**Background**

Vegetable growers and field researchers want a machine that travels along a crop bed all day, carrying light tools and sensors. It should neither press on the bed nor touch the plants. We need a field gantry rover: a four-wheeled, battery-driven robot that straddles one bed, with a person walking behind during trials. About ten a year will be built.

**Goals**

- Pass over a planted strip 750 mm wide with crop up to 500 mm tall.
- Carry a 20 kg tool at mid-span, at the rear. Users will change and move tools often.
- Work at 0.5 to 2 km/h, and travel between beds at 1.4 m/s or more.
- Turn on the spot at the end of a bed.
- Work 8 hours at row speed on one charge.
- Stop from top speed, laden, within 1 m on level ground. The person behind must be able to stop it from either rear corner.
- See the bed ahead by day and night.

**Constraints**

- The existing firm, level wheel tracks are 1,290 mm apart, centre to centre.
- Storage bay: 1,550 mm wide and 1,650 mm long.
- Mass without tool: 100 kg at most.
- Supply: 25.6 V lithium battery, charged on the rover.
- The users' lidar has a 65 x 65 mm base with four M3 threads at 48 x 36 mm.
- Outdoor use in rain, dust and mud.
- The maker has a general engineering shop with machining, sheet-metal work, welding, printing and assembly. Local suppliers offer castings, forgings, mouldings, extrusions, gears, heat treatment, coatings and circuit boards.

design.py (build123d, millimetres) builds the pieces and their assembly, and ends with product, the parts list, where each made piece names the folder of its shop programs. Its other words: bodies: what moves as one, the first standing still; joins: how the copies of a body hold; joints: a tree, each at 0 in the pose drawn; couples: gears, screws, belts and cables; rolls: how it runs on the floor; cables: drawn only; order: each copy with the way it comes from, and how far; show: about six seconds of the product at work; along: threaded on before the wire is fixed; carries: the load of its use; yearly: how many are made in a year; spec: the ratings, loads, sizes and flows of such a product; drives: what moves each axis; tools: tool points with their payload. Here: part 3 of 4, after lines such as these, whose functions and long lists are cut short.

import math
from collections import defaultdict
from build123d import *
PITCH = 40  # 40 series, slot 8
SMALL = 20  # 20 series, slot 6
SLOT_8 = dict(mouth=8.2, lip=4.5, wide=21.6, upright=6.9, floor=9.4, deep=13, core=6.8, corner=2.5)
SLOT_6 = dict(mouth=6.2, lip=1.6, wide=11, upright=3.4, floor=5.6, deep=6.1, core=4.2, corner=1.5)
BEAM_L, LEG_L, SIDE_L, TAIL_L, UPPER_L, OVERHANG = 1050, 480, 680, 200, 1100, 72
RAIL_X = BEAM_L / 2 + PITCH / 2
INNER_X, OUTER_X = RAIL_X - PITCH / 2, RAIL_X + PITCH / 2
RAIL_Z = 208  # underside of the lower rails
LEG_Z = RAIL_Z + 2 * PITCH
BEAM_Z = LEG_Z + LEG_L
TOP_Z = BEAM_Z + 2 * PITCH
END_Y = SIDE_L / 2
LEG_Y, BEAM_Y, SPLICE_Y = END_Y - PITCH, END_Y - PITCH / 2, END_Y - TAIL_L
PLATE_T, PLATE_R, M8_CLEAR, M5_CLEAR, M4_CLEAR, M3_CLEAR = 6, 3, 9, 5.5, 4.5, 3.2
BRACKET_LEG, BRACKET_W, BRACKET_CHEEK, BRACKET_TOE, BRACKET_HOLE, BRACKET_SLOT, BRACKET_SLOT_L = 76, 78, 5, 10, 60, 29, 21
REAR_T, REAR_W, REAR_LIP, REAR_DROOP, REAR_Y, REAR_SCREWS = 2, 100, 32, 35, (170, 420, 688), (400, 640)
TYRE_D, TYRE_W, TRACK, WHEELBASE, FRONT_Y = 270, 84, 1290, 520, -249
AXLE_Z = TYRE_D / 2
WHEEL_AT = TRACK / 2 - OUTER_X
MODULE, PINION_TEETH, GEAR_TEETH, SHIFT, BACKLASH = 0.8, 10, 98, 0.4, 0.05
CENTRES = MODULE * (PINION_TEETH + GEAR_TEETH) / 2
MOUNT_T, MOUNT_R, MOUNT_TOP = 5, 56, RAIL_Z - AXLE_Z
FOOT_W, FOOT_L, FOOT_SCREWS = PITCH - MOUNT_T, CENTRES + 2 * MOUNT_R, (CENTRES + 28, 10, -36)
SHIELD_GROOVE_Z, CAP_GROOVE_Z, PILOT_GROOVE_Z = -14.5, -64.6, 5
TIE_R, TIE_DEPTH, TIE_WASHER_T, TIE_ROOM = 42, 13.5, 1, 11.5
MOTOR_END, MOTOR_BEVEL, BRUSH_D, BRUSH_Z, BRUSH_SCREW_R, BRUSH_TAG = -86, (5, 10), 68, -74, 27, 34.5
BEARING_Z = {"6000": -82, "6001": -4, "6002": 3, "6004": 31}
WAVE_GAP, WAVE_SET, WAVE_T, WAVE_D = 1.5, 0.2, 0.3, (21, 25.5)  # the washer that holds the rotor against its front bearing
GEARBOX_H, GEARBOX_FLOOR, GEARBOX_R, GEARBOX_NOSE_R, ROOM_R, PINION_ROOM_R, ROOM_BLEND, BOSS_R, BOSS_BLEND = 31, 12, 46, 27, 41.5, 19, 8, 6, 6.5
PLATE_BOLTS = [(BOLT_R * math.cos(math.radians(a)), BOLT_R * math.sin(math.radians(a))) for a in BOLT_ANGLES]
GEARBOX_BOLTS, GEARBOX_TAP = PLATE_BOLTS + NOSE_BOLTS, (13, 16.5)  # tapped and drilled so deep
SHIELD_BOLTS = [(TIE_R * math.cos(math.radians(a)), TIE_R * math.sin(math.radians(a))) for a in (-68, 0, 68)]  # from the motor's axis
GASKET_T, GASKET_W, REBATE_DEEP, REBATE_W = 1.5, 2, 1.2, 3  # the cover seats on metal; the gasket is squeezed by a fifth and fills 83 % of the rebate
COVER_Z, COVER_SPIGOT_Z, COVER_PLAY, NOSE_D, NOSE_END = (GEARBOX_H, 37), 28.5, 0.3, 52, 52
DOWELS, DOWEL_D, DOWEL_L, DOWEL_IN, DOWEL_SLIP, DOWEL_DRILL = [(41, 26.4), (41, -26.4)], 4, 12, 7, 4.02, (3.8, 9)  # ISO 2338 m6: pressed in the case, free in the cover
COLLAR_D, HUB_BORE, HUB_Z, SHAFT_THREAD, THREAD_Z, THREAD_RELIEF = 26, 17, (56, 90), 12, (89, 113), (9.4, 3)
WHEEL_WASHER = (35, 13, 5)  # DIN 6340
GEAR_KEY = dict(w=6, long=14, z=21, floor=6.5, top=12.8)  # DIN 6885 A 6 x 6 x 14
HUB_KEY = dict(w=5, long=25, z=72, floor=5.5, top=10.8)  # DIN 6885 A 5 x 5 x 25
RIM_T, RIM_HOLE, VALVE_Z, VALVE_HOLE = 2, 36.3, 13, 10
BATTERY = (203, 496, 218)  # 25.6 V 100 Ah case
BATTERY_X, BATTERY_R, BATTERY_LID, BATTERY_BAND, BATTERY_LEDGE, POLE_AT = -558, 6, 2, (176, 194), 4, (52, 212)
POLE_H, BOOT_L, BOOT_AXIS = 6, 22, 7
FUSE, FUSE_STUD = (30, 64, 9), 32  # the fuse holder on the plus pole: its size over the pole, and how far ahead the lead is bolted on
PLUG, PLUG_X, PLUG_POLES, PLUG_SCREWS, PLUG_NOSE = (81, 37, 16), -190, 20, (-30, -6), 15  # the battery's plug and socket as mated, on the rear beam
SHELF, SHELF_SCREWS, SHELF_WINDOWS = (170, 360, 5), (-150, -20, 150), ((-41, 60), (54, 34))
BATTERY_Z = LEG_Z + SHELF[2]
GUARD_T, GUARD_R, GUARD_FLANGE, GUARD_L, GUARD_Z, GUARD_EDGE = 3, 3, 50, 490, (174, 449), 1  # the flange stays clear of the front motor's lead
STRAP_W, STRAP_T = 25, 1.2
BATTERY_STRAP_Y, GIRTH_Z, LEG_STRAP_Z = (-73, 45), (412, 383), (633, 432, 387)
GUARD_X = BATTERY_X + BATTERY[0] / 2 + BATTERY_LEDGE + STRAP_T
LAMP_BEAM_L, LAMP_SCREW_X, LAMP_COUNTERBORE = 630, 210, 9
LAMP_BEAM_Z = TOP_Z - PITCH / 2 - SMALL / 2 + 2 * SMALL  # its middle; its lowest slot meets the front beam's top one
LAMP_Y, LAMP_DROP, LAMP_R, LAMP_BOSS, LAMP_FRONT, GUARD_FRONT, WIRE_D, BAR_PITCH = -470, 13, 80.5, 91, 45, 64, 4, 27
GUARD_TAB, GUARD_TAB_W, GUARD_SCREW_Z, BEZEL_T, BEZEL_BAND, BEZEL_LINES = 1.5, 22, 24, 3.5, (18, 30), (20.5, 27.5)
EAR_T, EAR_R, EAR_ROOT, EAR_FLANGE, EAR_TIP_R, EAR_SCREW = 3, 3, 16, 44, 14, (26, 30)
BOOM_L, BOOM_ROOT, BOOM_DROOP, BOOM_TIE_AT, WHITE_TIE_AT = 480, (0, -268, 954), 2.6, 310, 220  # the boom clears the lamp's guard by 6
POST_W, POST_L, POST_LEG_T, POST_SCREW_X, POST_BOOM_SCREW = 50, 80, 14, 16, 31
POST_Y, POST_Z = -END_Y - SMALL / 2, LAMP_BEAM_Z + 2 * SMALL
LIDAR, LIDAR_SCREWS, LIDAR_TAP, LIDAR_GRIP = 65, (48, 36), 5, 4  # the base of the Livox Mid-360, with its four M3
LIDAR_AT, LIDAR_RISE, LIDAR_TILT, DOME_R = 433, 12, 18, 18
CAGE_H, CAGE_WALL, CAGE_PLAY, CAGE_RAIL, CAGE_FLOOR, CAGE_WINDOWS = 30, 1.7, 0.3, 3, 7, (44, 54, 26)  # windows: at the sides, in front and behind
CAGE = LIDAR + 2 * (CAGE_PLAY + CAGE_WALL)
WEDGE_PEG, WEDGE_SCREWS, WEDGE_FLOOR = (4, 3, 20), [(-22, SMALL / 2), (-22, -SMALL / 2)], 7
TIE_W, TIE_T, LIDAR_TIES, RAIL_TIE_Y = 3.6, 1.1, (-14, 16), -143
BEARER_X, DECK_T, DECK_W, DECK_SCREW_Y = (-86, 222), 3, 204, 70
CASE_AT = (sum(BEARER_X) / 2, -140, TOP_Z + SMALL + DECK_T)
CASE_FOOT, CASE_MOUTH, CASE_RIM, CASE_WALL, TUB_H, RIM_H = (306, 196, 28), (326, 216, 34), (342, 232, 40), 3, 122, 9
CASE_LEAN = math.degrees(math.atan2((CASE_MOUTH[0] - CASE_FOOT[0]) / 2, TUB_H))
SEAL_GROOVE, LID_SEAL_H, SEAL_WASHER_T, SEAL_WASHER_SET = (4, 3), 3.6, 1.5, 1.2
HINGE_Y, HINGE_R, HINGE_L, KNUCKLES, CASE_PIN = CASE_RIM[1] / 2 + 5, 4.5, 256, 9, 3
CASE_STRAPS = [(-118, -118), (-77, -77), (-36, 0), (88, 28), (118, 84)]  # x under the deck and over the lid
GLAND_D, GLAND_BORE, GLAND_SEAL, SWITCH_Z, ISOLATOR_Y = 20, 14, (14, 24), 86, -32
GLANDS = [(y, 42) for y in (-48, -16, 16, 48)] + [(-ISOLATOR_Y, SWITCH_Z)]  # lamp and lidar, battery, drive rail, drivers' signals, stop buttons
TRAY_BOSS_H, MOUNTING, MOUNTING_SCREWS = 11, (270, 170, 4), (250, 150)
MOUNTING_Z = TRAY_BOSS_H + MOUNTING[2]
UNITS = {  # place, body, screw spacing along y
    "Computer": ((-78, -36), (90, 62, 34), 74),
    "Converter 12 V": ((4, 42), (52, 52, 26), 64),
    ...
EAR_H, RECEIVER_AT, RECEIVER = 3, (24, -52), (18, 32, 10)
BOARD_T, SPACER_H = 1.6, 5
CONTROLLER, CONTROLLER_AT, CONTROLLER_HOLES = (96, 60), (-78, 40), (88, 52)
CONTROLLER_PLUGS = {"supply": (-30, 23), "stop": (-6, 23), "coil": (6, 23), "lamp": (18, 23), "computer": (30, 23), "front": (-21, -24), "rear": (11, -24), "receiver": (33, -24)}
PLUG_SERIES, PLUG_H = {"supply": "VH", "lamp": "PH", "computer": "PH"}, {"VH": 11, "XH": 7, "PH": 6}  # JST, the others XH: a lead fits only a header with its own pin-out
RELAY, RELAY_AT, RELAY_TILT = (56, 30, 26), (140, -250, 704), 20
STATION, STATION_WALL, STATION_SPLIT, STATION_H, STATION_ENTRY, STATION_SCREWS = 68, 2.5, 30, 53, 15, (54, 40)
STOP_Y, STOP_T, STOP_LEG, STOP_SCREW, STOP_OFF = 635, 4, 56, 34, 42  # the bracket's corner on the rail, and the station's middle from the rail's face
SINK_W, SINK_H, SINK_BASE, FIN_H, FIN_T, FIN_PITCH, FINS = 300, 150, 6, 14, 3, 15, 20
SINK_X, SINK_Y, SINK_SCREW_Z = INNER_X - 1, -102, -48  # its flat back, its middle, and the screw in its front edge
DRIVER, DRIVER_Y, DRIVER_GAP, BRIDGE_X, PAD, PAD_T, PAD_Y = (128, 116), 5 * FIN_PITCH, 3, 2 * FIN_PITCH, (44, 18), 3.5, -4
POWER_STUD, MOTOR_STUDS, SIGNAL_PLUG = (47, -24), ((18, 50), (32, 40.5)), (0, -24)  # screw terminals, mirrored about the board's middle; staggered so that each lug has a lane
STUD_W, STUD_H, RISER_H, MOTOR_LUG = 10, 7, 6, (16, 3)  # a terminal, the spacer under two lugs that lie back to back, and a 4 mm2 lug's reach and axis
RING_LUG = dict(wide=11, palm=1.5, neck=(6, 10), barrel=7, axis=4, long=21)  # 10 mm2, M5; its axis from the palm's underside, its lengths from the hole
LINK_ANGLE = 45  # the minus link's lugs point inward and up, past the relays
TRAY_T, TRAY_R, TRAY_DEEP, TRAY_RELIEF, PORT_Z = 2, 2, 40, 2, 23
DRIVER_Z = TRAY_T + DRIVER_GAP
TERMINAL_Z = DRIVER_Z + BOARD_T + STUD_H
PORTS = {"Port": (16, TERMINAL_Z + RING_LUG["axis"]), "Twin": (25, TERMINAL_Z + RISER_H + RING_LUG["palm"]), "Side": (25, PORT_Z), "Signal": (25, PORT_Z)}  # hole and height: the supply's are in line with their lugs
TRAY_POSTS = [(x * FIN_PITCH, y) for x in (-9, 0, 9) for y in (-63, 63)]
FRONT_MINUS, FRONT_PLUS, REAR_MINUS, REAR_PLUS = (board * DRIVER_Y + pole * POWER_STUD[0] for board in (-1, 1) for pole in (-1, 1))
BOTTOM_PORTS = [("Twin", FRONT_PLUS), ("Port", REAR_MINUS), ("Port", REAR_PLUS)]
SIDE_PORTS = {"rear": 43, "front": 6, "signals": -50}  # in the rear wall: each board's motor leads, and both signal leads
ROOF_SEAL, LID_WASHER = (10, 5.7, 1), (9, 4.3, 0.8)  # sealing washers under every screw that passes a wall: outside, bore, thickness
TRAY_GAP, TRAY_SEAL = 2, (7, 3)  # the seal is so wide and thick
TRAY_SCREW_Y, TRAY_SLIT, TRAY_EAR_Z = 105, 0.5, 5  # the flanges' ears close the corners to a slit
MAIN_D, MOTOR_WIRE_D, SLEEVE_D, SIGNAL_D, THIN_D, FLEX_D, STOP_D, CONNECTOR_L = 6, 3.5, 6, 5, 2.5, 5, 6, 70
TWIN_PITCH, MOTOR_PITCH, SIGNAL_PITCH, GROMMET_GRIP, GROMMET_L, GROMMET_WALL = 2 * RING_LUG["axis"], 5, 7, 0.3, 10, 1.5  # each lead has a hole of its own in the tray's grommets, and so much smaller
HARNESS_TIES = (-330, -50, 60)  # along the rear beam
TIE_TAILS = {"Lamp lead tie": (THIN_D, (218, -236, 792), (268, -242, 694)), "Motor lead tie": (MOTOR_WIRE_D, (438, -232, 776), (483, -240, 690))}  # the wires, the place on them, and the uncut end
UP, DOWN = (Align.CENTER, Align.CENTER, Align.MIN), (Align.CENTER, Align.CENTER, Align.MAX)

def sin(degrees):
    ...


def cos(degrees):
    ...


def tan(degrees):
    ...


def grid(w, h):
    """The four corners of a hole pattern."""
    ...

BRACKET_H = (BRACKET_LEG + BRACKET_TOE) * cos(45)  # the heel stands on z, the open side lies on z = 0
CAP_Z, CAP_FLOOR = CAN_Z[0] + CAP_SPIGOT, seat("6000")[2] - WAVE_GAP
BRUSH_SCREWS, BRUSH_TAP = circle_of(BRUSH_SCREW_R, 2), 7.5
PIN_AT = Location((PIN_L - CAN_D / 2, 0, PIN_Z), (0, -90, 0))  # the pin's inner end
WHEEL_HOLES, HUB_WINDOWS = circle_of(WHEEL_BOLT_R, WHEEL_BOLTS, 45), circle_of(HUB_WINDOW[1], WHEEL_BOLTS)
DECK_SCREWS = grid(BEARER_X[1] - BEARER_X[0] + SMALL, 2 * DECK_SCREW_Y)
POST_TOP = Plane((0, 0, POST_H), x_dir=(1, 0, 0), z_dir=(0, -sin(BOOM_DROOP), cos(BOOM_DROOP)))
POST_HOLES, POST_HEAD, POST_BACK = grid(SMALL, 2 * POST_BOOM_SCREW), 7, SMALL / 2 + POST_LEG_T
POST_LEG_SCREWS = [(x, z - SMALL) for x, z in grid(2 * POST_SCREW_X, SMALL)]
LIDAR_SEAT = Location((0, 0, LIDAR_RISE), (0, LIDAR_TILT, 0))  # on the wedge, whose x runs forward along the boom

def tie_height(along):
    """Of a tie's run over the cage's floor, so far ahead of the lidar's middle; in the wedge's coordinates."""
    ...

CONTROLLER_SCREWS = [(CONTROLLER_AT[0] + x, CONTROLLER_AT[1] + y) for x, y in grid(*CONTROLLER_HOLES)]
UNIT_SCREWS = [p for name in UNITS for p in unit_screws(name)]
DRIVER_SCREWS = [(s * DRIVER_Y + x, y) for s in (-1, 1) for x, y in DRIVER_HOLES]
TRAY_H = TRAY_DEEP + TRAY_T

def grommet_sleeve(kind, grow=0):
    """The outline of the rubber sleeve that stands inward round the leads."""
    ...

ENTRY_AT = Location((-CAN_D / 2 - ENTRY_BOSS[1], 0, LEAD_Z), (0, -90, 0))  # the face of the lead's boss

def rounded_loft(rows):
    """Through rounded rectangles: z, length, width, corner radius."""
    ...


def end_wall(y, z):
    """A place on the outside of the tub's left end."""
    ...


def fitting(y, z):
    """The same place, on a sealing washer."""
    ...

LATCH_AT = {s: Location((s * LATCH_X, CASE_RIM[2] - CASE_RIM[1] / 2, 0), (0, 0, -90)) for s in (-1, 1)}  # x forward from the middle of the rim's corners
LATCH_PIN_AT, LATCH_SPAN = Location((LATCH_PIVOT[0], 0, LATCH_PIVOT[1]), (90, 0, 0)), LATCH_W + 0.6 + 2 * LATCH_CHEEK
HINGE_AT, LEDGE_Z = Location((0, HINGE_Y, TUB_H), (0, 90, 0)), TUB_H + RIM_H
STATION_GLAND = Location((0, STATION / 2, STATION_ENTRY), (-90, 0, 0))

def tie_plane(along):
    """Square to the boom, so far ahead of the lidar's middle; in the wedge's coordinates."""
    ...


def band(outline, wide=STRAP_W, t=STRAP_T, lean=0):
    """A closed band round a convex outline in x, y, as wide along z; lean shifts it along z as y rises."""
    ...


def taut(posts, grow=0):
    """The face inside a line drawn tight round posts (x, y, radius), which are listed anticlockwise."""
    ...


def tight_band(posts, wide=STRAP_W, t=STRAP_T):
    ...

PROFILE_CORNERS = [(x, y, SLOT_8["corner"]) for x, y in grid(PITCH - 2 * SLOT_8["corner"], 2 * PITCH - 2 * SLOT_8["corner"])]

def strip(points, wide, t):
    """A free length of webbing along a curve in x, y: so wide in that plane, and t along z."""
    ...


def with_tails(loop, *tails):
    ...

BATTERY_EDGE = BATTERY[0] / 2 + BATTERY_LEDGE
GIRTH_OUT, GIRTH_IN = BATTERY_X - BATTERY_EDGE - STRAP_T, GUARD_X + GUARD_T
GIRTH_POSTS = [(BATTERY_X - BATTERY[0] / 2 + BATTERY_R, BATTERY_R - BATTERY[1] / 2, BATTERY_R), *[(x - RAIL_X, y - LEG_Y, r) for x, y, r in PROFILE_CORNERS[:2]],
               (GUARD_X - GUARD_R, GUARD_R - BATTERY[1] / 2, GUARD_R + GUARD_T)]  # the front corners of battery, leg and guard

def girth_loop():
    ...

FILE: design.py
def make_upper_girth():
    """Round battery, guard and both legs; its end hangs out beside the guard."""
    return with_tails(girth_loop(), (Plane.XZ.offset(BATTERY[1] / 2 + GUARD_T + 2).location, strip([(GIRTH_IN - 6, 10), (GIRTH_IN + 8, -8), (GIRTH_IN + 16, -52)], 20, STRAP_T)))


def make_lower_girth():
    return girth_loop()


def leg_loop():
    return tight_band(PROFILE_CORNERS)


def make_front_leg_strap():
    tail = strip([(-20.6, 0), (-26, 0), (-44, -4), (-62, -26), (-66, -58), (-72, -76)], 20, STRAP_T)
    curl = strip([(-68, -66), (-76, -80), (-88, -83), (-97, -70), (-97, -33)], 7, STRAP_T)  # its end curls up again
    return with_tails(leg_loop(), *[(Plane.XZ.offset(-PITCH + 4).location, part) for part in (tail, curl)])


def make_rear_leg_strap():
    tail = strip([(-20.6, 0), (-26, 0), (-50, 12), (-84, 24), (-112, 20), (-136, 10)], 20, STRAP_T)
    return with_tails(leg_loop(), (Plane.XZ.offset(-PITCH + 4).location, tail))


def make_hanger_strap():
    """Knotted round the upper rail, down to the battery's strap, and on in a free end; x from the rail's middle, y up from its underside."""
    foot = (BATTERY_X - BATTERY_EDGE - 1.5 * STRAP_T + RAIL_X, BATTERY_Z + BATTERY_BAND[1] - BEAM_Z)
    knot = (-PITCH / 2 - 20, 44)
    with BuildPart() as strap:
        add(band([(-PITCH / 2, 0), (PITCH / 2, 0), (PITCH / 2, 2 * PITCH), (-PITCH / 2, 2 * PITCH), (knot[0] - 8, knot[1] + 8), (knot[0] - 8, knot[1] - 8)]))
        with Locations(Location((*knot, 0), (0, 0, 20))):
            add(rounded_loft([(-16, 18, 26, 8), (-10, 26, 40, 11), (10, 26, 40, 11), (16, 18, 26, 8)]))
        add(strip([(knot[0] - 2, knot[1]), (knot[0] - 4, 78), (-18, 102), (4, 104), (18, 90)], 15, STRAP_T))  # the bow of the knot
        add(strip([(knot[0] - 4, knot[1]), (foot[0] + 24, foot[1] + 170), (foot[0] - 4, foot[1] + 36)], 8, 3 * STRAP_T))  # twisted as it pulls
        with BuildSketch():
            with Locations((foot[0], foot[1] + 14)):
                Rectangle(STRAP_T, 64)
        extrude(amount=STRAP_W / 2 - 2, both=True)
        add(strip([(foot[0] + 6, foot[1] + 44), (foot[0] - 14, foot[1] + 20), (foot[0] - 24, foot[1] - 20), (foot[0] - 18, foot[1] - 80), (foot[0] - 16, foot[1] - 150)], 22, STRAP_T))
    return strap.part


def beam_strap(wide, *ends):
    """Round the rear beam, with free ends that hang; x rearward from the beam's middle, y up, z across."""
    face = Plane((-PITCH / 2 - STRAP_T / 2, 0, 0), x_dir=(0, 0, 1), z_dir=(-1, 0, 0)).location
    return with_tails(tight_band(PROFILE_CORNERS, wide), *[(face, strip(points, wide - 1, STRAP_T * 0.8)) for points in ends])


def make_buckle():  # cam buckle, along x; the webbing is sewn to its bar and drawn through its cam, but drawn as a ring under it
    with BuildPart() as buckle:
        Box(40, STRAP_W + 3, 9, align=UP)
        fillet(buckle.edges().filter_by(Axis.Z), 4)
        with Locations((-9, 0, 0)):
            Box(10, STRAP_W - 4, 9, align=UP, mode=Mode.SUBTRACT)
        with Locations(Location((8, 0, 9), (0, -10, 0))):
            Box(22, STRAP_W - 5, 4)  # the cam's lever
    return buckle.part

def cable_tie(outline, head):
    with BuildPart() as tie:
        add(band(outline, TIE_W, TIE_T))
        with Locations(head):
            Box(5, 5, TIE_W + 2)
    return tie.part


def lidar_tie(along):
    high = tie_height(along)
    side = [(SMALL, -SMALL), (CAGE / 2, high - 6), (CAGE / 2, high)]
    return cable_tie(side + [(-x, y) for x, y in side[::-1]], (-SMALL + 4, -SMALL - 3))


def boom_tie():  # round the boom and the lidar's lead
    return cable_tie([(-SMALL, -SMALL), (SMALL, -SMALL), (SMALL, 0), (2, 6.4), (-2, 6.4), (-SMALL, 0)], (-SMALL - 2, 3))


def harness_tie():  # round the rear beam and the leads on its front face
    return cable_tie(grid(PITCH, 2 * PITCH) + [(-PITCH / 2 - 15, 11), (-PITCH / 2 - 15, 3)], (0, PITCH + 3))


def lead_stop(kind):  # drawn tight round a grommet's sleeve, it presses the rubber on the leads and takes a pull off their terminals
    with BuildPart() as tie:
        with BuildSketch():
            add(grommet_sleeve(kind, TIE_T))
            add(grommet_sleeve(kind), mode=Mode.SUBTRACT)
        extrude(amount=TIE_W / 2, both=True)
        with Locations((grommet_sleeve(kind).bounding_box().max.X + 3, 0)):
            Box(5, 5, TIE_W + 2)
    return tie.part


def make_lead_sleeve():  # shrunk on a pair of motor wires, which lie side by side along x
    wires = [(s * (MOTOR_WIRE_D + 0.2) / 2, 0, MOTOR_WIRE_D / 2) for s in (-1, 1)]
    return tight_band(wires, 34, 1)


def tailed_tie(piece):  # round a pair of wires, which lie side by side along x
    d, _, end = TIE_TAILS[piece]
    tip = Plane(PLACES[piece][0]).to_local_coords(Vector(end))
    head = Vector(0, math.copysign(d / 2 + 3, tip.Y))
    with BuildPart() as tie:
        add(tight_band([(s * (d + 0.2) / 2, 0, d / 2) for s in (-1, 1)], TIE_W, TIE_T))
        with Locations(head):
            Box(5, 5, TIE_W + 2)
        with Locations(Plane(head, z_dir=tip - head)):
            Box(TIE_T, TIE_W, (tip - head).length, align=UP)
    return tie.part


def leg_tie():
    return cable_tie(grid(PITCH, 2 * PITCH), (-PITCH / 2 - 3, PITCH - 3))


# ================================================================ Where each copy stands, and the order of assembly
X, Y, Z = Vector(1, 0, 0), Vector(0, 1, 0), Vector(0, 0, 1)
PLACES, NUTS = defaultdict(list), defaultdict(list)
JOINS, ORDER, BODIES = [], [], {"frame": []}


def at(point, z=Z, x=None):
    return Plane(point, z_dir=z, x_dir=x or (X if abs(Vector(z).X) < 0.5 else Y)).location


def put(piece, place):
    """Places a copy and gives its name."""
    PLACES[piece].append(place)
    return f"{piece}-{len(PLACES[piece])}"


def step(copies, way=None, travel=60):
    copies = [copies] if isinstance(copies, str) else copies
    return {"put": copies, "from": [round(v, 4) for v in way], "travel": travel} if way else {"put": copies}


def group(name, steps, way=None, travel=60):
    """Built aside, then put in as one."""
    return [{"group": name, "steps": steps}, step("@" + name, way, travel)]


def wound(copy):
    return {"put": [copy], "in_place": "tied"}


def stretched(ring):
    """Over its spigot and into its groove."""
    return {"put": [ring], "in_place": "opened"}


def loaded(bar, along, length, way=None, travel=100):
    """A profile with its nuts slid in from one end."""
    return group(bar + " with nuts", [step(bar), step(NUTS[bar], along, length + 20)], way, travel)


def in_slot(bar, piece, point, normal, along):
    lip = (SLOT_6 if piece == "Hammer nut" else SLOT_8)["lip"]
    NUTS[bar].append(put(piece, at(point - normal * lip, normal, along)))


def screwed(bar, point, normal, along, screw="Slot screw", nut="Slot nut", grip=PLATE_T):
    """A screw at a point of the profile's face, and its nut in the slot."""
    in_slot(bar, nut, point, normal, along)
    return [put(screw, at(point + normal * grip, normal))]


def screwed_pair(bar, middle, normal, along):
    in_slot(bar, "Double slot nut", middle, normal, along)
    return [put("Slot screw", at(middle + along * (k * PITCH / 2) + normal * PLATE_T, normal)) for k in (-1, 1)]


def bolted(bar, point, normal, along):
    in_slot(bar, "T-bolt", point, normal, along)
    return [put("Flange nut", at(point + normal * PLATE_T, normal))]


def corner_bracket(heel, a, b):
    """Its legs run along a and b."""
    back = -(a + b).normalized()
    return put("Corner bracket", at(heel - back * BRACKET_H, back, (a - b).normalized()))


SIDES, ENDS, BOTH = {-1: "right", 1: "left"}, {-1: "front", 1: "rear"}, (-1, 1)
LOWER, TAIL, UPPER, LEGS, BEAMS = {}, {}, {}, {}, {}


def side_frame(s):
    x, out = s * RAIL_X, X * s
    LOWER[s] = put("Lower rail", at((x, -END_Y, RAIL_Z + PITCH), Y, X))
    TAIL[s] = put("Rail tail", at((x, SPLICE_Y, RAIL_Z + PITCH), Y, X))
    UPPER[s] = put("Upper rail", at((x, -END_Y - OVERHANG, BEAM_Z + PITCH), Y, X))
    rails = {-1: LOWER[s], 1: TAIL[s]}
    steps = loaded(LOWER[s], Y, SIDE_L - TAIL_L) + loaded(TAIL[s], Y, TAIL_L, Y)
    for face in (out, -out):
        middle = Vector(x, SPLICE_Y, RAIL_Z + PITCH) + face * (PITCH / 2)
        steps.append(step(put("Joining plate", at(middle, face, Y)), face))
        steps.append(step([c for e in BOTH for k in BOTH for c in screwed_pair(rails[e], middle + Y * (e * PITCH) + Z * (k * PITCH / 2), face, Y)], face, 30))
    for e in ENDS:
        leg = LEGS[s, e] = put("Leg", at((x, e * LEG_Y, LEG_Z)))
        steps += loaded(leg, Z, LEG_L, Z)
        for face in (out, -out):
            middle = Vector(x, e * LEG_Y, LEG_Z) + face * (PITCH / 2)
            steps.append(step(put("Joining plate", at(middle, face, Z)), face))
            steps.append(step([c for k in BOTH for c in screwed_pair(leg, middle + Z * PITCH + Y * (k * PITCH / 2), face, Z)
                               + screwed_pair(rails[e], middle + Z * (k * PITCH / 2 - PITCH), face, Y)], face, 30))
    steps += loaded(UPPER[s], Y, UPPER_L, Z)
    for e in ENDS:
        middle = Vector(s * OUTER_X, e * LEG_Y, BEAM_Z)
        steps.append(step(put("Joining plate", at(middle, out, Z)), out))
        steps.append(step([c for y, z in grid(PITCH, PITCH) for c in bolted(LEGS[s, e], middle + Y * y + Z * (z - PITCH), out, Z)
                           + bolted(UPPER[s], middle + Y * y + Z * (z + PITCH), out, Y)], out, 40))
        axle = FRONT_Y + WHEELBASE * (e > 0)
        plate = put("Motor plate", at((s * OUTER_X + MOUNT_T * (s < 0), axle, AXLE_Z), -X, -Y))
        foot = put("Motor foot", at((s * (OUTER_X - MOUNT_T), axle, RAIL_Z - PLATE_T * (s < 0)), Z * -s, -Y))
        JOINS.append([plate, foot, "weld"])  # MIG from both sides: a fillet in the corner, and a seam on top that is ground flush
        steps += group(f"{ENDS[e]} {SIDES[s]} mount", [step(plate), step(foot, -out)], -Z)
        steps.append(step([c for v in FOOT_SCREWS for c in screwed(rails[e], Vector(x, axle - v, RAIL_Z), -Z, Y, "Mount screw")], -Z, 30))  # a spanner reaches them over the motor
    for bar, y, z in ((UPPER[s], -END_Y - OVERHANG, BEAM_Z), (LOWER[s], -END_Y, RAIL_Z), (TAIL[s], END_Y, RAIL_Z)):
        way = Y * math.copysign(1, y)
        cap = put("End cap", at((x, y, z + PITCH), -way, X))
        JOINS.append([cap, bar, "press"])
        steps.append(step(cap, way, 30))
    return steps


def top_frame():
    steps = group("right side", side_frame(-1))
    left = side_frame(1)
    for e in ENDS:
        for level in (0, 1):
            BEAMS[e, level] = put("Cross beam", at((-INNER_X, e * BEAM_Y, BEAM_Z + (level + 0.5) * PITCH), X, Y))
            steps += loaded(BEAMS[e, level], X, BEAM_L, X)
    steps += group("left side", left, X, 100)
    for s in SIDES:
        inward = X * -s
        for e in ENDS:
            heel = Vector(s * INNER_X, e * LEG_Y, BEAM_Z)
            steps.append(step(corner_bracket(heel, inward, -Z), inward - Z))
            steps.append(step([c for k in BOTH for c in screwed(LEGS[s, e], heel - Z * BRACKET_HOLE + Y * (k * PITCH / 2), inward, -Z)], inward, 30))
            steps.append(step([c for far in (BRACKET_SLOT, BRACKET_HOLE) for c in screwed(BEAMS[e, 0], heel + inward * far + Y * (e * PITCH / 2), -Z, inward)], -Z, 30))
            heel, away = Vector(s * INNER_X, e * END_Y, BEAM_Z + PITCH), Y * e
            steps.append(step(corner_bracket(heel, inward, away), inward))
            on_rail = heel + away * BRACKET_HOLE
            steps.append(step(screwed(UPPER[s], on_rail - Z * (PITCH / 2), inward, -away) + bolted(UPPER[s], on_rail + Z * (PITCH / 2), inward, Y), inward, 32))
            steps.append(step([c for level in (0, 1) for c in screwed(BEAMS[e, level], heel + inward * BRACKET_HOLE + Z * ((level - 0.5) * PITCH), away, inward)], away, 30))
        corner = Vector(s * RAIL_X, -BEAM_Y, TOP_Z)  # the right top plate lies along the rail, the left one along the beam
        long, across = (Y, inward) if s < 0 else (inward, Y)
        steps.append(step(put("Joining plate", at(corner + long * (1.5 * PITCH) + across * (PITCH / 2), Z, long)), Z))
        screws = screwed_pair(UPPER[s], corner + Y * (PITCH / 2), Z, Y) + screwed(BEAMS[-1, 1], corner + inward * PITCH, Z, inward)
        screws += screwed_pair(UPPER[s] if s < 0 else BEAMS[-1, 1], corner + long * (2.5 * PITCH), Z, long)
        steps.append(step(screws, Z, 30))
    steps.append(step(put("Rear plate", at((-INNER_X - REAR_W, 0, TOP_Z))), Z))
    steps.append(step([c for y in REAR_SCREWS for c in screwed(UPPER[-1], Vector(-RAIL_X, y, TOP_Z), Z, Y, "Screw M5x12", "Slot nut M5", REAR_T)], Z, 30))
    return steps


WHEELS = {}


def keyway(key):
    return at((key["floor"], 0, key["z"]), X, Z)


def wheel_drive(s, e):
    """Motor and greased gearbox are each closed on the bench, and meet on the motor's pilot. The small screws go in with threadlocker, and the wheel nut takes 60 N m."""
    name, out = f"{ENDS[e]} {SIDES[s]}", X * s
    axle = at((s * OUTER_X, FRONT_Y + WHEELBASE * (e > 0), AXLE_Z), out, -Y)
    motor = axle * Pos(CENTRES, 0, 0)
    rotor, entry = motor * Rot(0, 0, 180 / PINION_TEETH), motor * ENTRY_AT
    c = {piece: put(piece, place) for place, pieces in (
        (motor, ("Motor shield", "Stator", "Motor cap", "Brush plate")), (rotor, ("Rotor shaft", "Armature", "Winding")),
        (motor * PIN_AT, ("Clocking pin",)), (motor * Pos(0, 0, CAP_FLOOR + WAVE_GAP / 2), ("Wave washer",)), (motor * Pos(0, 0, PILOT_GROOVE_Z), ("Pilot ring",)),
        (axle, ("Gear case", "Gear cover", "Output shaft", "Gear", "Seal sleeve", "Hub")), (axle * Pos(0, 0, GEARBOX_H - REBATE_DEEP), ("Gasket",)),
        (axle * keyway(GEAR_KEY), ("Gear key",)), (axle * keyway(HUB_KEY), ("Hub key",)),
        (axle * Pos(0, 0, NOSE_END) * Rot(180, 0, 0), ("Shaft seal",)), (entry, ("Motor gland washer",)), (entry * Pos(0, 0, SEAL_WASHER_SET), ("Motor gland", "Motor gland seal")),
        (axle * Pos(0, 0, WHEEL_AT), ("Tyre", "Inner tube")), (axle * Pos(0, 0, HUB_Z[1]), ("Wheel washer",)),
        (axle * Pos(0, 0, HUB_Z[1] + WHEEL_WASHER[2]), ("Wheel nut",))) for piece in pieces}
    rims = [put("Rim half", axle * Pos(0, 0, WHEEL_AT) * Rot(turn, 0, 0)) for turn in (180, 0)]
    rings = {size: [put(f"Bearing {size} {ring}", place * Pos(0, 0, BEARING_Z[size])) for ring in ("inner", "outer")]
             for size, place in (("6000", motor), ("6001", motor), ("6002", axle), ("6004", axle))}
    JOINS.extend([rings[size][0], c[piece], "press"] for size, piece in (("6000", "Rotor shaft"), ("6001", "Rotor shaft"), ("6002", "Output shaft"), ("6004", "Output shaft")))
    dowels = [put("Dowel", axle * Pos(x, y, GEARBOX_H - DOWEL_IN)) for x, y in DOWELS]
    JOINS.extend([dowel, c["Gear case"], "press"] for dowel in dowels)
    shield_ring, cap_ring = (put("Can ring", motor * Pos(0, 0, z)) for z in (SHIELD_GROOVE_Z, CAP_GROOVE_Z))
    brush_screws = [put("Screw M3x8", motor * Pos(x, y, BRUSH_Z + 2)) for x, y in BRUSH_SCREWS]
    tie_washers = [put("Sealing washer", motor * Pos(0, k * TIE_R, -MOUNT_T)) for k in BOTH]
    tie_screws = [put("Screw M5x70", motor * Pos(0, k * TIE_R, TIE_WASHER_T - MOUNT_T)) for k in BOTH]
    motor_screws = [put("Screw M5x12", motor * Pos(x, y)) for x, y in SHIELD_BOLTS]
    cover_screws = [put("Screw M5x16", axle * Pos(x, y, COVER_Z[1])) for x, y in GEARBOX_BOLTS]
    gearbox_screws = [put("Screw M5x16", axle * Location((x, y, -MOUNT_T), (180, 0, 0))) for x, y in PLATE_BOLTS]
    wheel_screws = [put("Wheel screw", axle * Pos(x, y, WHEEL_AT + RIM_T)) for x, y in WHEEL_HOLES]
    JOINS.extend([c[a], c[b], "press"] for a, b in (("Armature", "Rotor shaft"), ("Gear", "Output shaft"), ("Gear key", "Output shaft"), ("Hub key", "Output shaft"),
                                                    ("Shaft seal", "Gear cover"), ("Clocking pin", "Motor cap")))
    JOINS.extend([c["Tyre"], rim, "press"] for rim in rims)  # the tube's air presses the beads onto the rim
    BODIES[name + " rotor"] = [c["Rotor shaft"], c["Armature"], c["Winding"], *[rings[size][0] for size in ("6000", "6001")]]
    BODIES[name + " wheel"] = [c[p] for p in ("Output shaft", "Gear", "Gear key", "Seal sleeve", "Hub key", "Hub", "Tyre", "Inner tube", "Wheel washer", "Wheel nut")]
    BODIES[name + " wheel"] += rims + wheel_screws + [rings["6002"][0], rings["6004"][0]]
    WHEELS[name] = dict(c, axle=axle, motor=motor, side=s, end=e)
    rotor_steps = [step(c["Rotor shaft"]), step([c["Armature"], c["Winding"]], -out, 90), step(rings["6001"], out, 50), step(rings["6000"], -out, 20)]
    shield_steps = [step(c["Motor shield"]), stretched(shield_ring), stretched(c["Pilot ring"])]
    motor_steps = [step(c["Motor cap"]), step(c["Clocking pin"], Y, 20), stretched(cap_ring), step(c["Wave washer"], out, 30), step(c["Brush plate"], out, 20), step(brush_screws, out, 20),
                   *group(name + " rotor", rotor_steps, out, 40),  # before the can, while the brushes are in sight and can be held back
                   step(c["Stator"], out, 110), *[step(c[piece], Y, 20) for piece in ("Motor gland washer", "Motor gland", "Motor gland seal")],
                   *group(name + " shield", shield_steps, out, 60), step(tie_washers, out, 20), step(tie_screws, out, 80)]
    shaft_steps = [step(c["Output shaft"]), step(c["Gear key"], -Y, 20), step(c["Gear"], -out, 40), step(rings["6002"], -out, 20), step(rings["6004"], out, 90), step(c["Seal sleeve"], out, 90)]
    cover_steps = [step(c["Gear cover"]), step(c["Shaft seal"], out, 20)]
    gearbox_steps = [step(c["Gear case"]), step(dowels, out, 20), *group(name + " output", shaft_steps, out, 40), step(c["Gasket"], out, 90), *group(name + " cover", cover_steps, out, 90), step(cover_screws, out, 30)]
    tyre_steps = [step(c["Hub"]), step(rims[0], out, 50), step(c["Tyre"], out, 90), step(rims[1], out, 50),
                  {"put": [c["Inner tube"]], "in_place": "threaded"},  # folded into the tyre before the rim is shut, and blown up last
                  step(wheel_screws, out, 30)]
    return [*group(name + " motor", motor_steps, -out, 70), step(motor_screws, out, 30), *group(name + " gearbox", gearbox_steps, out, 50), step(gearbox_screws, -out, 30), step(c["Hub key"], -Y, 20),
            *group(name + " wheel", tyre_steps, out, 90), step(c["Wheel washer"], out, 40), step(c["Wheel nut"], out, 40)]


BOOM_WAY, BOOM_UP = Vector(0, -cos(BOOM_DROOP), -sin(BOOM_DROOP)), Vector(0, -sin(BOOM_DROOP), cos(BOOM_DROOP))
LAMP_AT = at((0, LAMP_Y, LAMP_BEAM_Z - LAMP_DROP), -Y, X)


def on_boom(along):
    return at(Vector(BOOM_ROOT) + BOOM_WAY * along + BOOM_UP * (SMALL / 2), BOOM_UP, BOOM_WAY)


LIDAR_PLACE = on_boom(LIDAR_AT) * LIDAR_SEAT * Pos(0, 0, CAGE_FLOOR)


def lamp_and_lidar():
    front = -END_Y - SMALL
    beam = put("Lamp beam", at((LAMP_BEAM_L / 2, POST_Y, LAMP_BEAM_Z), -X, -Y))
    steps = loaded(beam, X, LAMP_BEAM_L, -Y)
    steps.append(step([c for k in BOTH for c in screwed(BEAMS[-1, 1], Vector(k * LAMP_SCREW_X, -END_Y, TOP_Z - PITCH / 2), -Y, X, "Screw M5x25", "Slot nut M5", SMALL - SLOT_6["deep"] - 0.4)], -Y, 40))
    for s in SIDES:
        x = s * (LAMP_BOSS + EAR_T)
        steps.append(step(put("Lamp bracket", at((x, front, LAMP_BEAM_Z), Z * -s, -Y)), -Y))
        steps.append(step([c for k in BOTH for c in screwed(beam, Vector(x - s * EAR_SCREW[0], front, LAMP_BEAM_Z + k * EAR_SCREW[1]), -Y, X, "Screw M5x8", "Hammer nut", EAR_T)], -Y, 20))
    bowl, reflector, bar, lens, guard = lamp = [put(p, LAMP_AT) for p in ("Lamp bowl", "Lamp reflector", "Lamp bar", "Lamp lens", "Lamp guard")]
    JOINS.extend([[reflector, bowl, "glue"], [bar, reflector, "glue"], [lens, reflector, "glue"]])  # the lamp comes as one sealed unit
    steps.append(step(lamp, -Y, 140))
    steps += [step(put("Screw M3x6", LAMP_AT * at((s * (LAMP_R + GUARD_TAB), 0, GUARD_SCREW_Z), X * s)), X * s, 20) for s in SIDES]
    steps += [step(put("Pivot screw", at((s * (LAMP_BOSS + EAR_T), LAMP_Y, LAMP_BEAM_Z), X * s)), X * s, 30) for s in SIDES]
    boom, seat_at, post_at = put("Boom", at(BOOM_ROOT, BOOM_WAY, BOOM_UP)), on_boom(LIDAR_AT), at((0, POST_Y, POST_Z))
    post, wedge = put("Boom post", post_at), put("Lidar wedge", seat_at)
    cage, lidar = put("Lidar cage", seat_at * LIDAR_SEAT), [put(p, LIDAR_PLACE) for p in ("Lidar body", "Lidar face", "Lidar dome", "Lidar cover")]
    lidar_screws = [put("Screw M3x8", LIDAR_PLACE * Location((x, y, -LIDAR_GRIP), (180, 0, 0))) for x, y in grid(*LIDAR_SCREWS)]
    under = [c for x, y in POST_HOLES for c in screwed(boom, (post_at * POST_TOP.location * Pos(x, y)).position, -BOOM_UP, BOOM_WAY, "Screw M5x12", "Hammer nut", POST_HEAD)]
    over = [c for x, y in WEDGE_SCREWS for c in screwed(boom, (seat_at * Pos(x, y)).position, BOOM_UP, BOOM_WAY, "Screw M5x12", "Hammer nut", WEDGE_FLOOR)]
    ties = [put(piece, seat_at * tie_plane(along).location) for piece, along in zip(("Rear lidar tie", "Front lidar tie"), LIDAR_TIES)]
    ties += [put(piece, on_boom(along) * tie_plane(0).location) for piece, along in (("Boom tie", BOOM_TIE_AT), ("White boom tie", WHITE_TIE_AT))]
    JOINS.extend([[tie, boom, "tie"] for tie in ties] + [[tie, cage, "tie"] for tie in ties[:2]])
    lidar_up = Plane(seat_at * LIDAR_SEAT).z_dir
    steps += group("boom", [*loaded(boom, BOOM_WAY, BOOM_L), step(post, -BOOM_UP), step(under, -BOOM_UP, 40), step(wedge, BOOM_UP), step(over, BOOM_UP, 40),
                            *group("lidar", [step(cage), step(lidar, lidar_up), step(lidar_screws, -lidar_up, 20)], lidar_up), *map(wound, ties)], Z)
    steps.append(step([c for x, z in POST_LEG_SCREWS for c in screwed(beam, Vector(x, -END_Y, POST_Z + z), Y, X, "Post screw", "Hammer nut", POST_LEG_T)], Y, 30))
    return steps


SINK_AT = Vector(SINK_X, SINK_Y, BEAM_Z - SINK_H / 2)
TRAY_AT = at(SINK_AT, X, Y)  # x rearward, y up, z outward


def on_stud(x, up=0, turn=-90, flip=0):
    """So far over a supply terminal's top; its x points down to the ports unless it is turned."""
    return TRAY_AT * Pos(x, POWER_STUD[1], TERMINAL_Z + up) * Rot(0, 0, turn) * Rot(flip, 0, 0)


PALM = RING_LUG["palm"]
SUPPLY_LUGS = {"plus": on_stud(FRONT_PLUS, RISER_H + PALM, flip=180), "minus": on_stud(REAR_MINUS), "rear plus link": on_stud(REAR_PLUS), "front minus link": on_stud(FRONT_MINUS, turn=LINK_ANGLE),
               "front plus link": on_stud(FRONT_PLUS, RISER_H + PALM), "rear minus link": on_stud(REAR_MINUS, PALM, 180 - LINK_ANGLE)}  # the last two lie on others
LUG_SCREWS = {FRONT_MINUS: (8, PALM), FRONT_PLUS: (16, RISER_H + 2 * PALM), REAR_MINUS: (10, 2 * PALM), REAR_PLUS: (8, PALM)}  # length, and what it clamps


def motor_drivers():
    """Boards, terminals and ports all stay on the rover; the lid alone comes off, outward."""
    in_tray = lambda x, y, z=0: TRAY_AT * Pos(x, y, z)
    tray, beads = put("Driver tray", TRAY_AT), [put("Corner sealer", TRAY_AT * Location((x, y, 0), (0, 0, 90 * k + 180))) for k, (x, y) in enumerate(grid(SINK_W, SINK_H))]
    sink, lid, seal = put("Heat sink", at(SINK_AT, Z, Y)), put("Tray lid", in_tray(0, 0, TRAY_H)), put("Tray seal", in_tray(0, 0, TRAY_H - TRAY_SEAL[1]))
    pads = [put("Thermal pad", in_tray(k * DRIVER_Y + n * BRIDGE_X, PAD_Y, TRAY_T)) for k in BOTH for n in BOTH]
    JOINS.extend([bead, tray, "glue"] for bead in beads)
    JOINS.extend([pad, tray, "glue"] for pad in pads)  # they cling by their own tack, and the boards squeeze them by a seventh
    JOINS.append([seal, lid, "glue"])  # self-adhesive
    sealing = [{"put": [bead], "in_place": "poured"} for bead in beads]  # gunned in and tooled flush
    edge = at(SINK_AT + Vector(-SINK_BASE / 2, -SINK_W / 2, SINK_SCREW_Z), -Y)
    bench = [step(tray), *sealing, step(sink, -X), step([put("Standoff", in_tray(x, y, TRAY_T)) for x, y in TRAY_POSTS], X, 50),
             step(put("Washer M3", edge), -Y, 20), step(put("Edge screw", edge * Pos(0, 0, 0.5)), -Y, 20)]
    hung = [c for k in BOTH for c in screwed(UPPER[1], Vector(RAIL_X, SINK_Y + k * TRAY_SCREW_Y, BEAM_Z), -Z, Y, "Screw M5x12", "Slot nut M5", TRAY_T + ROOF_SEAL[2])]
    roof_seals = [put("Bonded seal", at((RAIL_X, SINK_Y + k * TRAY_SCREW_Y, BEAM_Z - TRAY_T), -Z)) for k in BOTH]
    steps = [*group("tray", bench, -Z), step(roof_seals, -Z, 30), step(hung, -Z, 30), step(pads, X), step([put("Spacer 3", in_tray(x, y, TRAY_T)) for x, y in DRIVER_SCREWS], X)]
    for k, name in ENDS.items():
        board, terminals = put("Driver board", in_tray(k * DRIVER_Y, 0, DRIVER_Z)), [put("Supply terminal", on_stud(k * DRIVER_Y + pole * POWER_STUD[0], -STUD_H)) for pole in BOTH]
        JOINS.extend([terminal, board, "solder"] for terminal in terminals)
        steps += group(name + " driver", [step(board), step(terminals, X, 20)], X)
    steps.append(step([put("Screw M3x12", in_tray(x, y, DRIVER_Z + BOARD_T)) for x, y in DRIVER_SCREWS], X, 50))
    ports = [(kind, at(in_tray(x, -SINK_H / 2, PORTS[kind][1]).position, -Z, X)) for kind, x in BOTTOM_PORTS]
    ports += [(kind, at(in_tray(SINK_W / 2, y, PORT_Z).position, Y, X)) for kind, y in zip(("Side", "Side", "Signal"), SIDE_PORTS.values())]
    stops = {"Port": "Lead stop", "Twin": "Twin stop", "Side": "Bundle stop", "Signal": "Signal stop"}
    for kind, port in ports:
        grommet, stop = put(kind + " grommet", port), put(stops[kind], port * Pos(0, 0, 1 + TIE_W / 2 - GROMMET_L))
        JOINS.extend([[grommet, tray, "press"], [stop, grommet, "tie"]])
        steps += [step(grommet, Plane(port).z_dir, 20), wound(stop)]
    lugs = [put("Ring lug", place) for place in SUPPLY_LUGS.values()]  # each lead is drawn through its grommet before its lug is crimped on
    steps += [step(put("Lug riser", on_stud(FRONT_PLUS)), X, 40), step(lugs[:-2], X, 40), step(lugs[-2:], X, 40),
              step([put(f"Lug screw M5x{long}", on_stud(x, grip)) for x, (long, grip) in LUG_SCREWS.items()], X, 40)]
    tie = put("Leg tie", at((RAIL_X, -LEG_Y, 640)))
    JOINS.append([tie, LEGS[1, -1], "tie"])
    return [*steps, *group("tray lid", [step(lid), step(seal, -X)], X), step([put("Lid washer", in_tray(x, y, TRAY_H + TRAY_T)) for x, y in TRAY_POSTS], X, 20),
            step([put("Screw M4x8", in_tray(x, y, TRAY_H + TRAY_T + LID_WASHER[2])) for x, y in TRAY_POSTS], X, 20), wound(tie)]


STATIONS = {s: at((s * (INNER_X - STOP_OFF), STOP_Y, BEAM_Z + PITCH), Y, Z * -s) for s in SIDES}  # each faces rearward, and its gland inward


def stop_stations():
    steps = []
    for s, station in STATIONS.items():
        inward, corner, entry = X * -s, Vector(s * INNER_X, STOP_Y, BEAM_Z + PITCH), station * STATION_GLAND
        button, gland_at = station * Pos(0, 0, STATION_H + SEAL_WASHER_SET), entry * Pos(0, 0, SEAL_WASHER_SET)
        lid = [step(put("Stop lid", station)), step(put("Panel seal", station * Pos(0, 0, STATION_H)), Y, 10), step([put("Stop button", button), put("Stop head", button)], Y),
               step(put("Stop nut", station * Pos(0, 0, STATION_H - STATION_WALL + 2)), -Y, 40), step(put("Stop contacts", button), -Y, 40)]
        steps += [step(put("Stop bracket", at(corner, Z * s, inward)), inward),
                  step([c for k in BOTH for c in screwed(UPPER[s], corner - Y * STOP_SCREW + Z * (k * PITCH / 2), inward, Y, "Screw M5x16", "Slot nut M5", STOP_T)], inward, 30),
                  step(put("Stop box", station), Y), step([put("Screw M4x8", station * Pos(x, y, STATION_WALL)) for x, y in grid(*STATION_SCREWS)], Y, 40),
                  step(put("Gland washer", entry), inward, 10), step(put("Gland", gland_at), inward, 20), step(put("Stop gland seal", gland_at), inward, 20),
                  *group(SIDES[s] + " stop button", lid, Y)]
    return steps


CASE = at(CASE_AT)

def control_case():
    bearers = [put("Bearer", at((x, -END_Y, TOP_Z + SMALL / 2), Y, Z)) for x in BEARER_X]
    steps = [s for bearer in bearers for s in loaded(bearer, Y, SIDE_L, Z)]
    steps.append(step([c for x in BEARER_X for e in ENDS for c in screwed(BEAMS[e, 1], Vector(x, e * BEAM_Y, TOP_Z), Z, X, "Screw M5x30", "Slot nut M5", SMALL)], Z, 40))
    deck = put("Deck", CASE * Pos(0, 0, -DECK_T))
    steps += [step(deck, Z), step([c for x, y in DECK_SCREWS for c in screwed(bearers[x > 0], Vector(CASE_AT) + Vector(x, y, -DECK_T), Z, Y, "Screw M5x8", "Hammer nut", DECK_T)], Z, 20)]
    on_plate = lambda x, y, z=0: CASE * Pos(x, y, MOUNTING_Z + z)
    plate, receiver = put("Mounting plate", CASE * Pos(0, 0, TRAY_BOSS_H)), put("Receiver", on_plate(*RECEIVER_AT))
    JOINS.append([receiver, plate, "glue"])  # foam tape
    bench = [step(plate), step([put(name, on_plate(*UNITS[name][0])) for name in UNITS] + [receiver], Z), step([put("Screw M4x8", on_plate(x, y, EAR_H)) for x, y in UNIT_SCREWS], Z),
             step([put("Spacer 5", on_plate(x, y)) for x, y in CONTROLLER_SCREWS], Z), step(put("Controller board", on_plate(*CONTROLLER_AT, SPACER_H)), Z),
             step([put("Screw M3x10", on_plate(x, y, SPACER_H + BOARD_T)) for x, y in CONTROLLER_SCREWS], Z)]
    tub, lid = put("Case tub", CASE), put("Case lid", CASE)
    wall, inside = Plane(end_wall(0, 0)).z_dir, Pos(0, 0, -CASE_WALL * cos(CASE_LEAN) - SEAL_WASHER_SET)
    isolator_at, glands = CASE * fitting(ISOLATOR_Y, SWITCH_Z), [CASE * fitting(*place) for place in GLANDS]
    washers = [put("Gland washer", CASE * end_wall(*place)) for place in GLANDS] + [put("Panel seal", CASE * end_wall(ISOLATOR_Y, SWITCH_Z))]
    seals = [put(f"Gland seal {letter}", place) for letter, place in zip("ABCDE", glands)]
    fitted = [step(tub), *group("electronics", bench, Z, 130), step([put("Screw M4x8", on_plate(x, y)) for x, y in grid(*MOUNTING_SCREWS)], Z),
              step(washers, wall, 10), step([put("Gland", place) for place in glands], wall, 20),
              step(seals, wall, 20),  # under each gland's cap nut, which is drawn as one with its body
              step([put("Gland nut", place * inside) for place in glands], -wall, 12), step(put("Isolator", isolator_at), wall), step(put("Panel nut", isolator_at * inside), -wall, 40),
              *group("lid", [step(lid), step(put("Lid seal", CASE), -Z, 20)], Z), step(put("Hinge pin", CASE * HINGE_AT), X, HINGE_L + 10)]
    for s, side in SIDES.items():
        latch = CASE * LATCH_AT[s]
        fitted += [{"put": [put(side.capitalize() + " latch", latch)], "path": [[0, 0, 1], [0, -40, 0]]}, step(put("Latch pin", latch * LATCH_PIN_AT), X * s, 32)]
    wrap = put("Case wrap", CASE)
    steps += group("case", fitted, Z) + [step(wrap, X - Y)]
    JOINS.append([wrap, lid, "glue"])  # taped on
    for k, (low, _) in enumerate(CASE_STRAPS):
        strap = put(f"Case strap {'ABCDE'[k]}", CASE * at((low, 0, 0), X, Y))
        JOINS.extend([[strap, lid, "tie"], [strap, deck, "tie"]])
        buckle = put("Buckle", CASE * at((low + (CASE_STRAPS[k][1] - low) * 0.3, 0, 0)) * case_buckle())
        steps += [wound(strap), step(buckle, Y, 30)]
    return steps


def case_buckle():
    """On the straps' run behind the tub."""
    a, b = Vector(0, DECK_W / 2, -DECK_T), Vector(0, HINGE_Y + HINGE_R, TUB_H - HINGE_R)
    way = (b - a).normalized()
    return at(a + (b - a) * 0.47 + way.cross(X) * STRAP_T, way.cross(X), way)


BATTERY_AT = Vector(BATTERY_X, 0, BATTERY_Z)
POLES = {colour: BATTERY_AT + Vector(s * POLE_AT[0], POLE_AT[1], BATTERY[2] + POLE_H) for colour, s in (("Red", -1), ("Black", 1))}
LUGS = {"Red": POLES["Red"] + Vector(0, -FUSE_STUD, FUSE[2]), "Black": POLES["Black"]}
PLUG_AT = at((PLUG_X, END_Y - PITCH, TOP_Z - PITCH / 2), -Y, X)


def battery_and_straps():
    shelf, battery = put("Battery shelf", at((BATTERY_X, 0, LEG_Z))), put("Battery", at(BATTERY_AT))
    screws = [c for y in SHELF_SCREWS for c in screwed(LOWER[-1] if y < SPLICE_Y else TAIL[-1], Vector(-RAIL_X, y, LEG_Z), Z, Y, "Shelf screw", "Slot nut M5", SHELF[2])]
    boots = [put(colour + " boot", at(lug)) for colour, lug in LUGS.items()]
    socket_screws = [c for x in PLUG_SCREWS for c in screwed(BEAMS[1, 1], PLUG_AT.position + X * x, -Y, X, "Screw M5x25", "Slot nut M5", PLUG[2])]
    steps = [step(shelf, Z), step(screws, Z, 30), step(battery, -X, 220), step(put("Terminal fuse", at(POLES["Red"])), Z), step(boots, Z),
             step(put("Battery socket", PLUG_AT), -Y), step(socket_screws, -Y, 40), step(put("Battery plug", PLUG_AT), X, 20)]

    def strap(piece, place, *holds, buckle=None):
        copy = put(piece, place)
        JOINS.extend([copy, held, "tie"] for held in holds)
        steps.append(wound(copy))
        if buckle:
            steps.append(step(put("Buckle", buckle), Plane(buckle).z_dir, 20))
        return copy

    for y in BATTERY_STRAP_Y:
        strap("Battery strap", at(BATTERY_AT + Y * y, -Y, X), battery, buckle=at((BATTERY_X + 70, y, BATTERY_Z + BATTERY[2] + STRAP_T)))
    guard_at = at((GUARD_X + GUARD_T, -BATTERY[1] / 2 - GUARD_T, GUARD_Z[0]), Z, Y)
    guard = put("Battery guard", guard_at)
    steps.append(step(guard, X, 100))
    span = max(taut(GIRTH_POSTS).edges().sort_by(Axis.X)[:2], key=lambda e: e.length)  # from the battery's corner to the leg's
    middle, run = span @ 0.5 + Z * GIRTH_Z[1], (span % 0.5) * math.copysign(1, (span % 0.5).X)
    strap("Upper girth", at((0, 0, GIRTH_Z[0])), battery, guard, LEGS[-1, -1], LEGS[-1, 1], buckle=at((GIRTH_IN + STRAP_T, 0, GIRTH_Z[0]), X, Y))
    strap("Lower girth", at((0, 0, GIRTH_Z[1])), battery, guard, LEGS[-1, -1], LEGS[-1, 1], buckle=at(middle + run.cross(Z) * STRAP_T, run.cross(Z), run))
    strap("Hanger strap", at((-RAIL_X, BATTERY_STRAP_Y[1], BEAM_Z), -Y, X), UPPER[-1])
    strap("Front leg strap", at((-RAIL_X, -LEG_Y, LEG_STRAP_Z[0])), LEGS[-1, -1], buckle=at((-OUTER_X - STRAP_T, -LEG_Y + 14, LEG_STRAP_Z[0]), -X, Y))
    strap("Leg strap", at((RAIL_X, -LEG_Y, LEG_STRAP_Z[1])), LEGS[1, -1], buckle=at((OUTER_X + STRAP_T, -LEG_Y + 14, LEG_STRAP_Z[1]), X, Y))
    strap("Rear leg strap", at((RAIL_X, LEG_Y, LEG_STRAP_Z[2])), LEGS[1, 1], buckle=at((INNER_X - 12, END_Y + STRAP_T, LEG_STRAP_Z[2]), Y, X))
    for piece, x in (("Beam strap", -20), ("Beam loop", 105), ("Black strap", 305), ("Beam loop", 370)):
        strap(piece, at((x, BEAM_Y, BEAM_Z + PITCH), X, Y), BEAMS[1, 0], BEAMS[1, 1])
    strap("Rail tie", at((-RAIL_X, RAIL_TIE_Y, BEAM_Z + PITCH), -Y, X), UPPER[-1])
    for x in HARNESS_TIES:
        strap("Harness tie", at((x, BEAM_Y, BEAM_Z + PITCH), X, Y), BEAMS[1, 0], BEAMS[1, 1])
    return steps


CONNECTORS = {  # each hangs in its motor's lead, crimped to it at both ends: its middle, the way to its upper end, and its wide side
    "front left": at((523, -244, 485), (-0.38, 0.16, 0.91), (0.91, 0, 0.38)),
    "rear left": at((511, 273, 475), (0, -0.37, 0.93), (0, 0.93, 0.37)),
    "front right": at((-500, -272, 482), Z, -X),
    "rear right": at((-500, 272, 482)),
}
RELAY_PLACE = Location(RELAY_AT, (0, -RELAY_TILT, 0))


def harness():
    return [step(put("Connector", place), X * -WHEELS[name]["side"], 80) for name, place in CONNECTORS.items()] + [step(put("Lamp relay", RELAY_PLACE), -Z)]


ORDER += top_frame()
for s in SIDES:
    for e in ENDS:
        ORDER += wheel_drive(s, e)
ORDER += motor_drivers() + stop_stations() + lamp_and_lidar() + control_case() + battery_and_straps() + harness()


# ================================================================ Leads
RED_WIRE, BLACK_WIRE, GREY_WIRE = "#9c2a2e rubber", "black rubber", "grey rubber"
CABLES = []


def headings(corners):
    return [(b - a).normalized() for a, b in zip(corners, corners[1:])]


def lead(d, finish, corners):
    """A lead along a line of corners, each rounded as widely as its neighbours allow."""
    corners = [Vector(c) for c in corners]
    ways = headings(corners)
    turns = [0, *[a.get_angle(b) for a, b in zip(ways, ways[1:])], 0]
    room = [(b - a).length / (tan(p / 2) + tan(q / 2) + 1e-6) for a, b, p, q in zip(corners, corners[1:], turns, turns[1:])]
    marks = [(corners[0], ways[0])]
    for k in range(1, len(ways)):
        if turns[k] > 0.5:
            radius, before = min(room[k - 1], room[k], BEND_MOST.get(d, 6 * d)), ways[k - 1]
            inward = (ways[k] - before * ways[k].dot(before)).normalized()
            start, count = corners[k] - before * (radius * tan(turns[k] / 2)), math.ceil(turns[k] / 46)
            for a in [turns[k] * n / count for n in range(count + 1)]:
                marks.append((start + before * (radius * sin(a)) + inward * (radius * (1 - cos(a))), before * cos(a) + inward * sin(a)))
    marks.append((corners[-1], ways[-1]))
    marks = [mark for mark, following in zip(marks, marks[1:]) if (following[0] - mark[0]).length > 1] + marks[-1:]
    CABLES.append({"d": d, "finish": finish, "through": [["frame", [round(v, 2) for v in point], [round(v, 4) for v in way]] for point, way in marks]})


def beside(corners, offset):
    """The same line, shifted sideways by an offset that turns with it."""
    corners = [Vector(c) for c in corners]
    ways, shifted = headings(corners), [corners[0] + offset]
    for corner, before, after in zip(corners[1:], ways, ways[1:]):
        mitre = (before + after).normalized()
        shifted.append(corner + offset - before * (offset.dot(mitre) / before.dot(mitre)))
        offset -= mitre * (2 * offset.dot(mitre))
    return shifted + [corners[-1] + offset]


def pair(d, corners, across):
    for finish, s in ((RED_WIRE, 1), (BLACK_WIRE, -1)):
        lead(d, finish, beside(corners, across * (s * (d + 0.2) / 2)))


def tie_last_pair(piece):
    near = Vector(TIE_TAILS[piece][1])
    (a, way), (b, _) = (min(((Vector(point), way) for _, point, way in cable["through"]), key=lambda mark: (mark[0] - near).length) for cable in CABLES[-2:])
    ORDER.append(wound(put(piece, at((a + b) / 2, way, b - a))))


def on(place, x=0, y=0, z=0):
    return (place * Pos(x, y, z)).position


def in_case(*points):
    return [Vector(CASE_AT) + Vector(p) for p in points]


def in_tray(*points):
    return [on(TRAY_AT, *p) for p in points]


def unit_top(name, x, y):
    (cx, cy), (_, _, high), _ = UNITS[name]
    return (cx + x, cy + y, MOUNTING_Z + high)


def plug(name):
    x, y = CONTROLLER_PLUGS[name]
    return (CONTROLLER_AT[0] + x, CONTROLLER_AT[1] + y, MOUNTING_Z + SPACER_H + BOARD_T + PLUG_H[PLUG_SERIES.get(name, "XH")])


def rise(point, high):
    """Straight up from a terminal in the case."""
    return in_case(point, (*point[:2], high))


def gland(k, across=0, up=0, inner=36, outer=62):
    """The way out through a gland."""
    return [on(CASE * fitting(*GLANDS[k]), across, up, z) for z in (-inner, -8, 24, outer)]


def isolator(across):
    return [on(CASE * fitting(ISOLATOR_Y, SWITCH_Z), across, 0, z) for z in (-36, -62)]


def supply_leads():  # inside the case and the tray
    half, fuse_x, bus_z = (MAIN_D + 0.2) / 2, UNITS["Fuse block"][0][0] + UNITS["Fuse block"][1][0] / 2, MOUNTING_Z + 16
    rear_face = END_Y - PITCH - STRAP_T - MAIN_D - 0.5
    pole = lambda end, s: [on(PLUG_AT, end * (PLUG[0] / 2 + off), -s * PLUG_POLES / 2, PLUG[2] / 2) for off in (0, 24)]
    to_plug = [*gland(1), (304, -110, 815), (300, rear_face, 815), (-70, rear_face, 815)]
    for colour, finish, s in (("Red", RED_WIRE, 1), ("Black", BLACK_WIRE, -1)):
        boot, z = LUGS[colour] + Vector(BOOT_L, 0, BOOT_AXIS), 815 - s * half
        lead(MAIN_D, finish, [*pole(-1, s), (-320, rear_face, z), (-385, rear_face, z), (-420 + 4 * s, 215 - 6 * s, 720 - 4 * s), (-456 - 6 * s, 206 - 8 * s, 612), boot + X * 33, boot])
    red, black = (beside(to_plug, Y * (s * half)) for s in (-1, 1))
    lead(MAIN_D, RED_WIRE, [*isolator(5), gland(1, -half, inner=62)[0], *red[1:], *pole(1, 1)[::-1]])
    lead(MAIN_D, BLACK_WIRE, [*in_case((fuse_x, -26, bus_z), (fuse_x + 14, -26, bus_z)), *black, *pole(1, -1)[::-1]])
    lead(MAIN_D, RED_WIRE, [*isolator(-5), *rise(unit_top("Fuse block", 15, -24), 92)[::-1]])
    lead(MAIN_D, RED_WIRE, [*rise(unit_top("Fuse block", -15, 23), 96), *rise(unit_top("Contactor", 0, -10), 96)[::-1]])
    into = lambda lug, *reaches: [on(SUPPLY_LUGS[lug], reach, 0, RING_LUG["axis"]) for reach in (*reaches, RING_LUG["long"])]
    port = lambda lug, drop: into(lug, *[SINK_H / 2 + POWER_STUD[1] + off for off in (drop, 2)])  # straight through a port and on into its lug
    sag = [*gland(2, outer=58), (284, -70, 836), (262, 110, 834), (180, 170, 830), (140, 244, 826), (268, 200, 686), (380, 132, 576), (470, 20, 538)]
    stud = unit_top("Contactor", 4, 10)
    lead(MAIN_D, RED_WIRE, [*in_case((*stud[:2], stud[2] - 4), (stud[0] + 20, stud[1], stud[2] - 4)), *beside(sag, Y * half), *port("plus", 44)])
    lead(MAIN_D, BLACK_WIRE, [*in_case((fuse_x, -18, bus_z - 8), (fuse_x + 16, -18, bus_z - 8)), *beside(sag, Y * -half)[:-1], (462, 24, 548), *port("minus", 52)])
    lead(MAIN_D, RED_WIRE, [*port("front plus link", 28)[::-1], *in_tray((REAR_MINUS, -SINK_H / 2 - 30, PORT_Z + 10)), *port("rear plus link", 26)])
    lead(MAIN_D, BLACK_WIRE, into("rear minus link", RING_LUG["long"] + 9)[::-1] + into("front minus link", RING_LUG["long"] + 9))
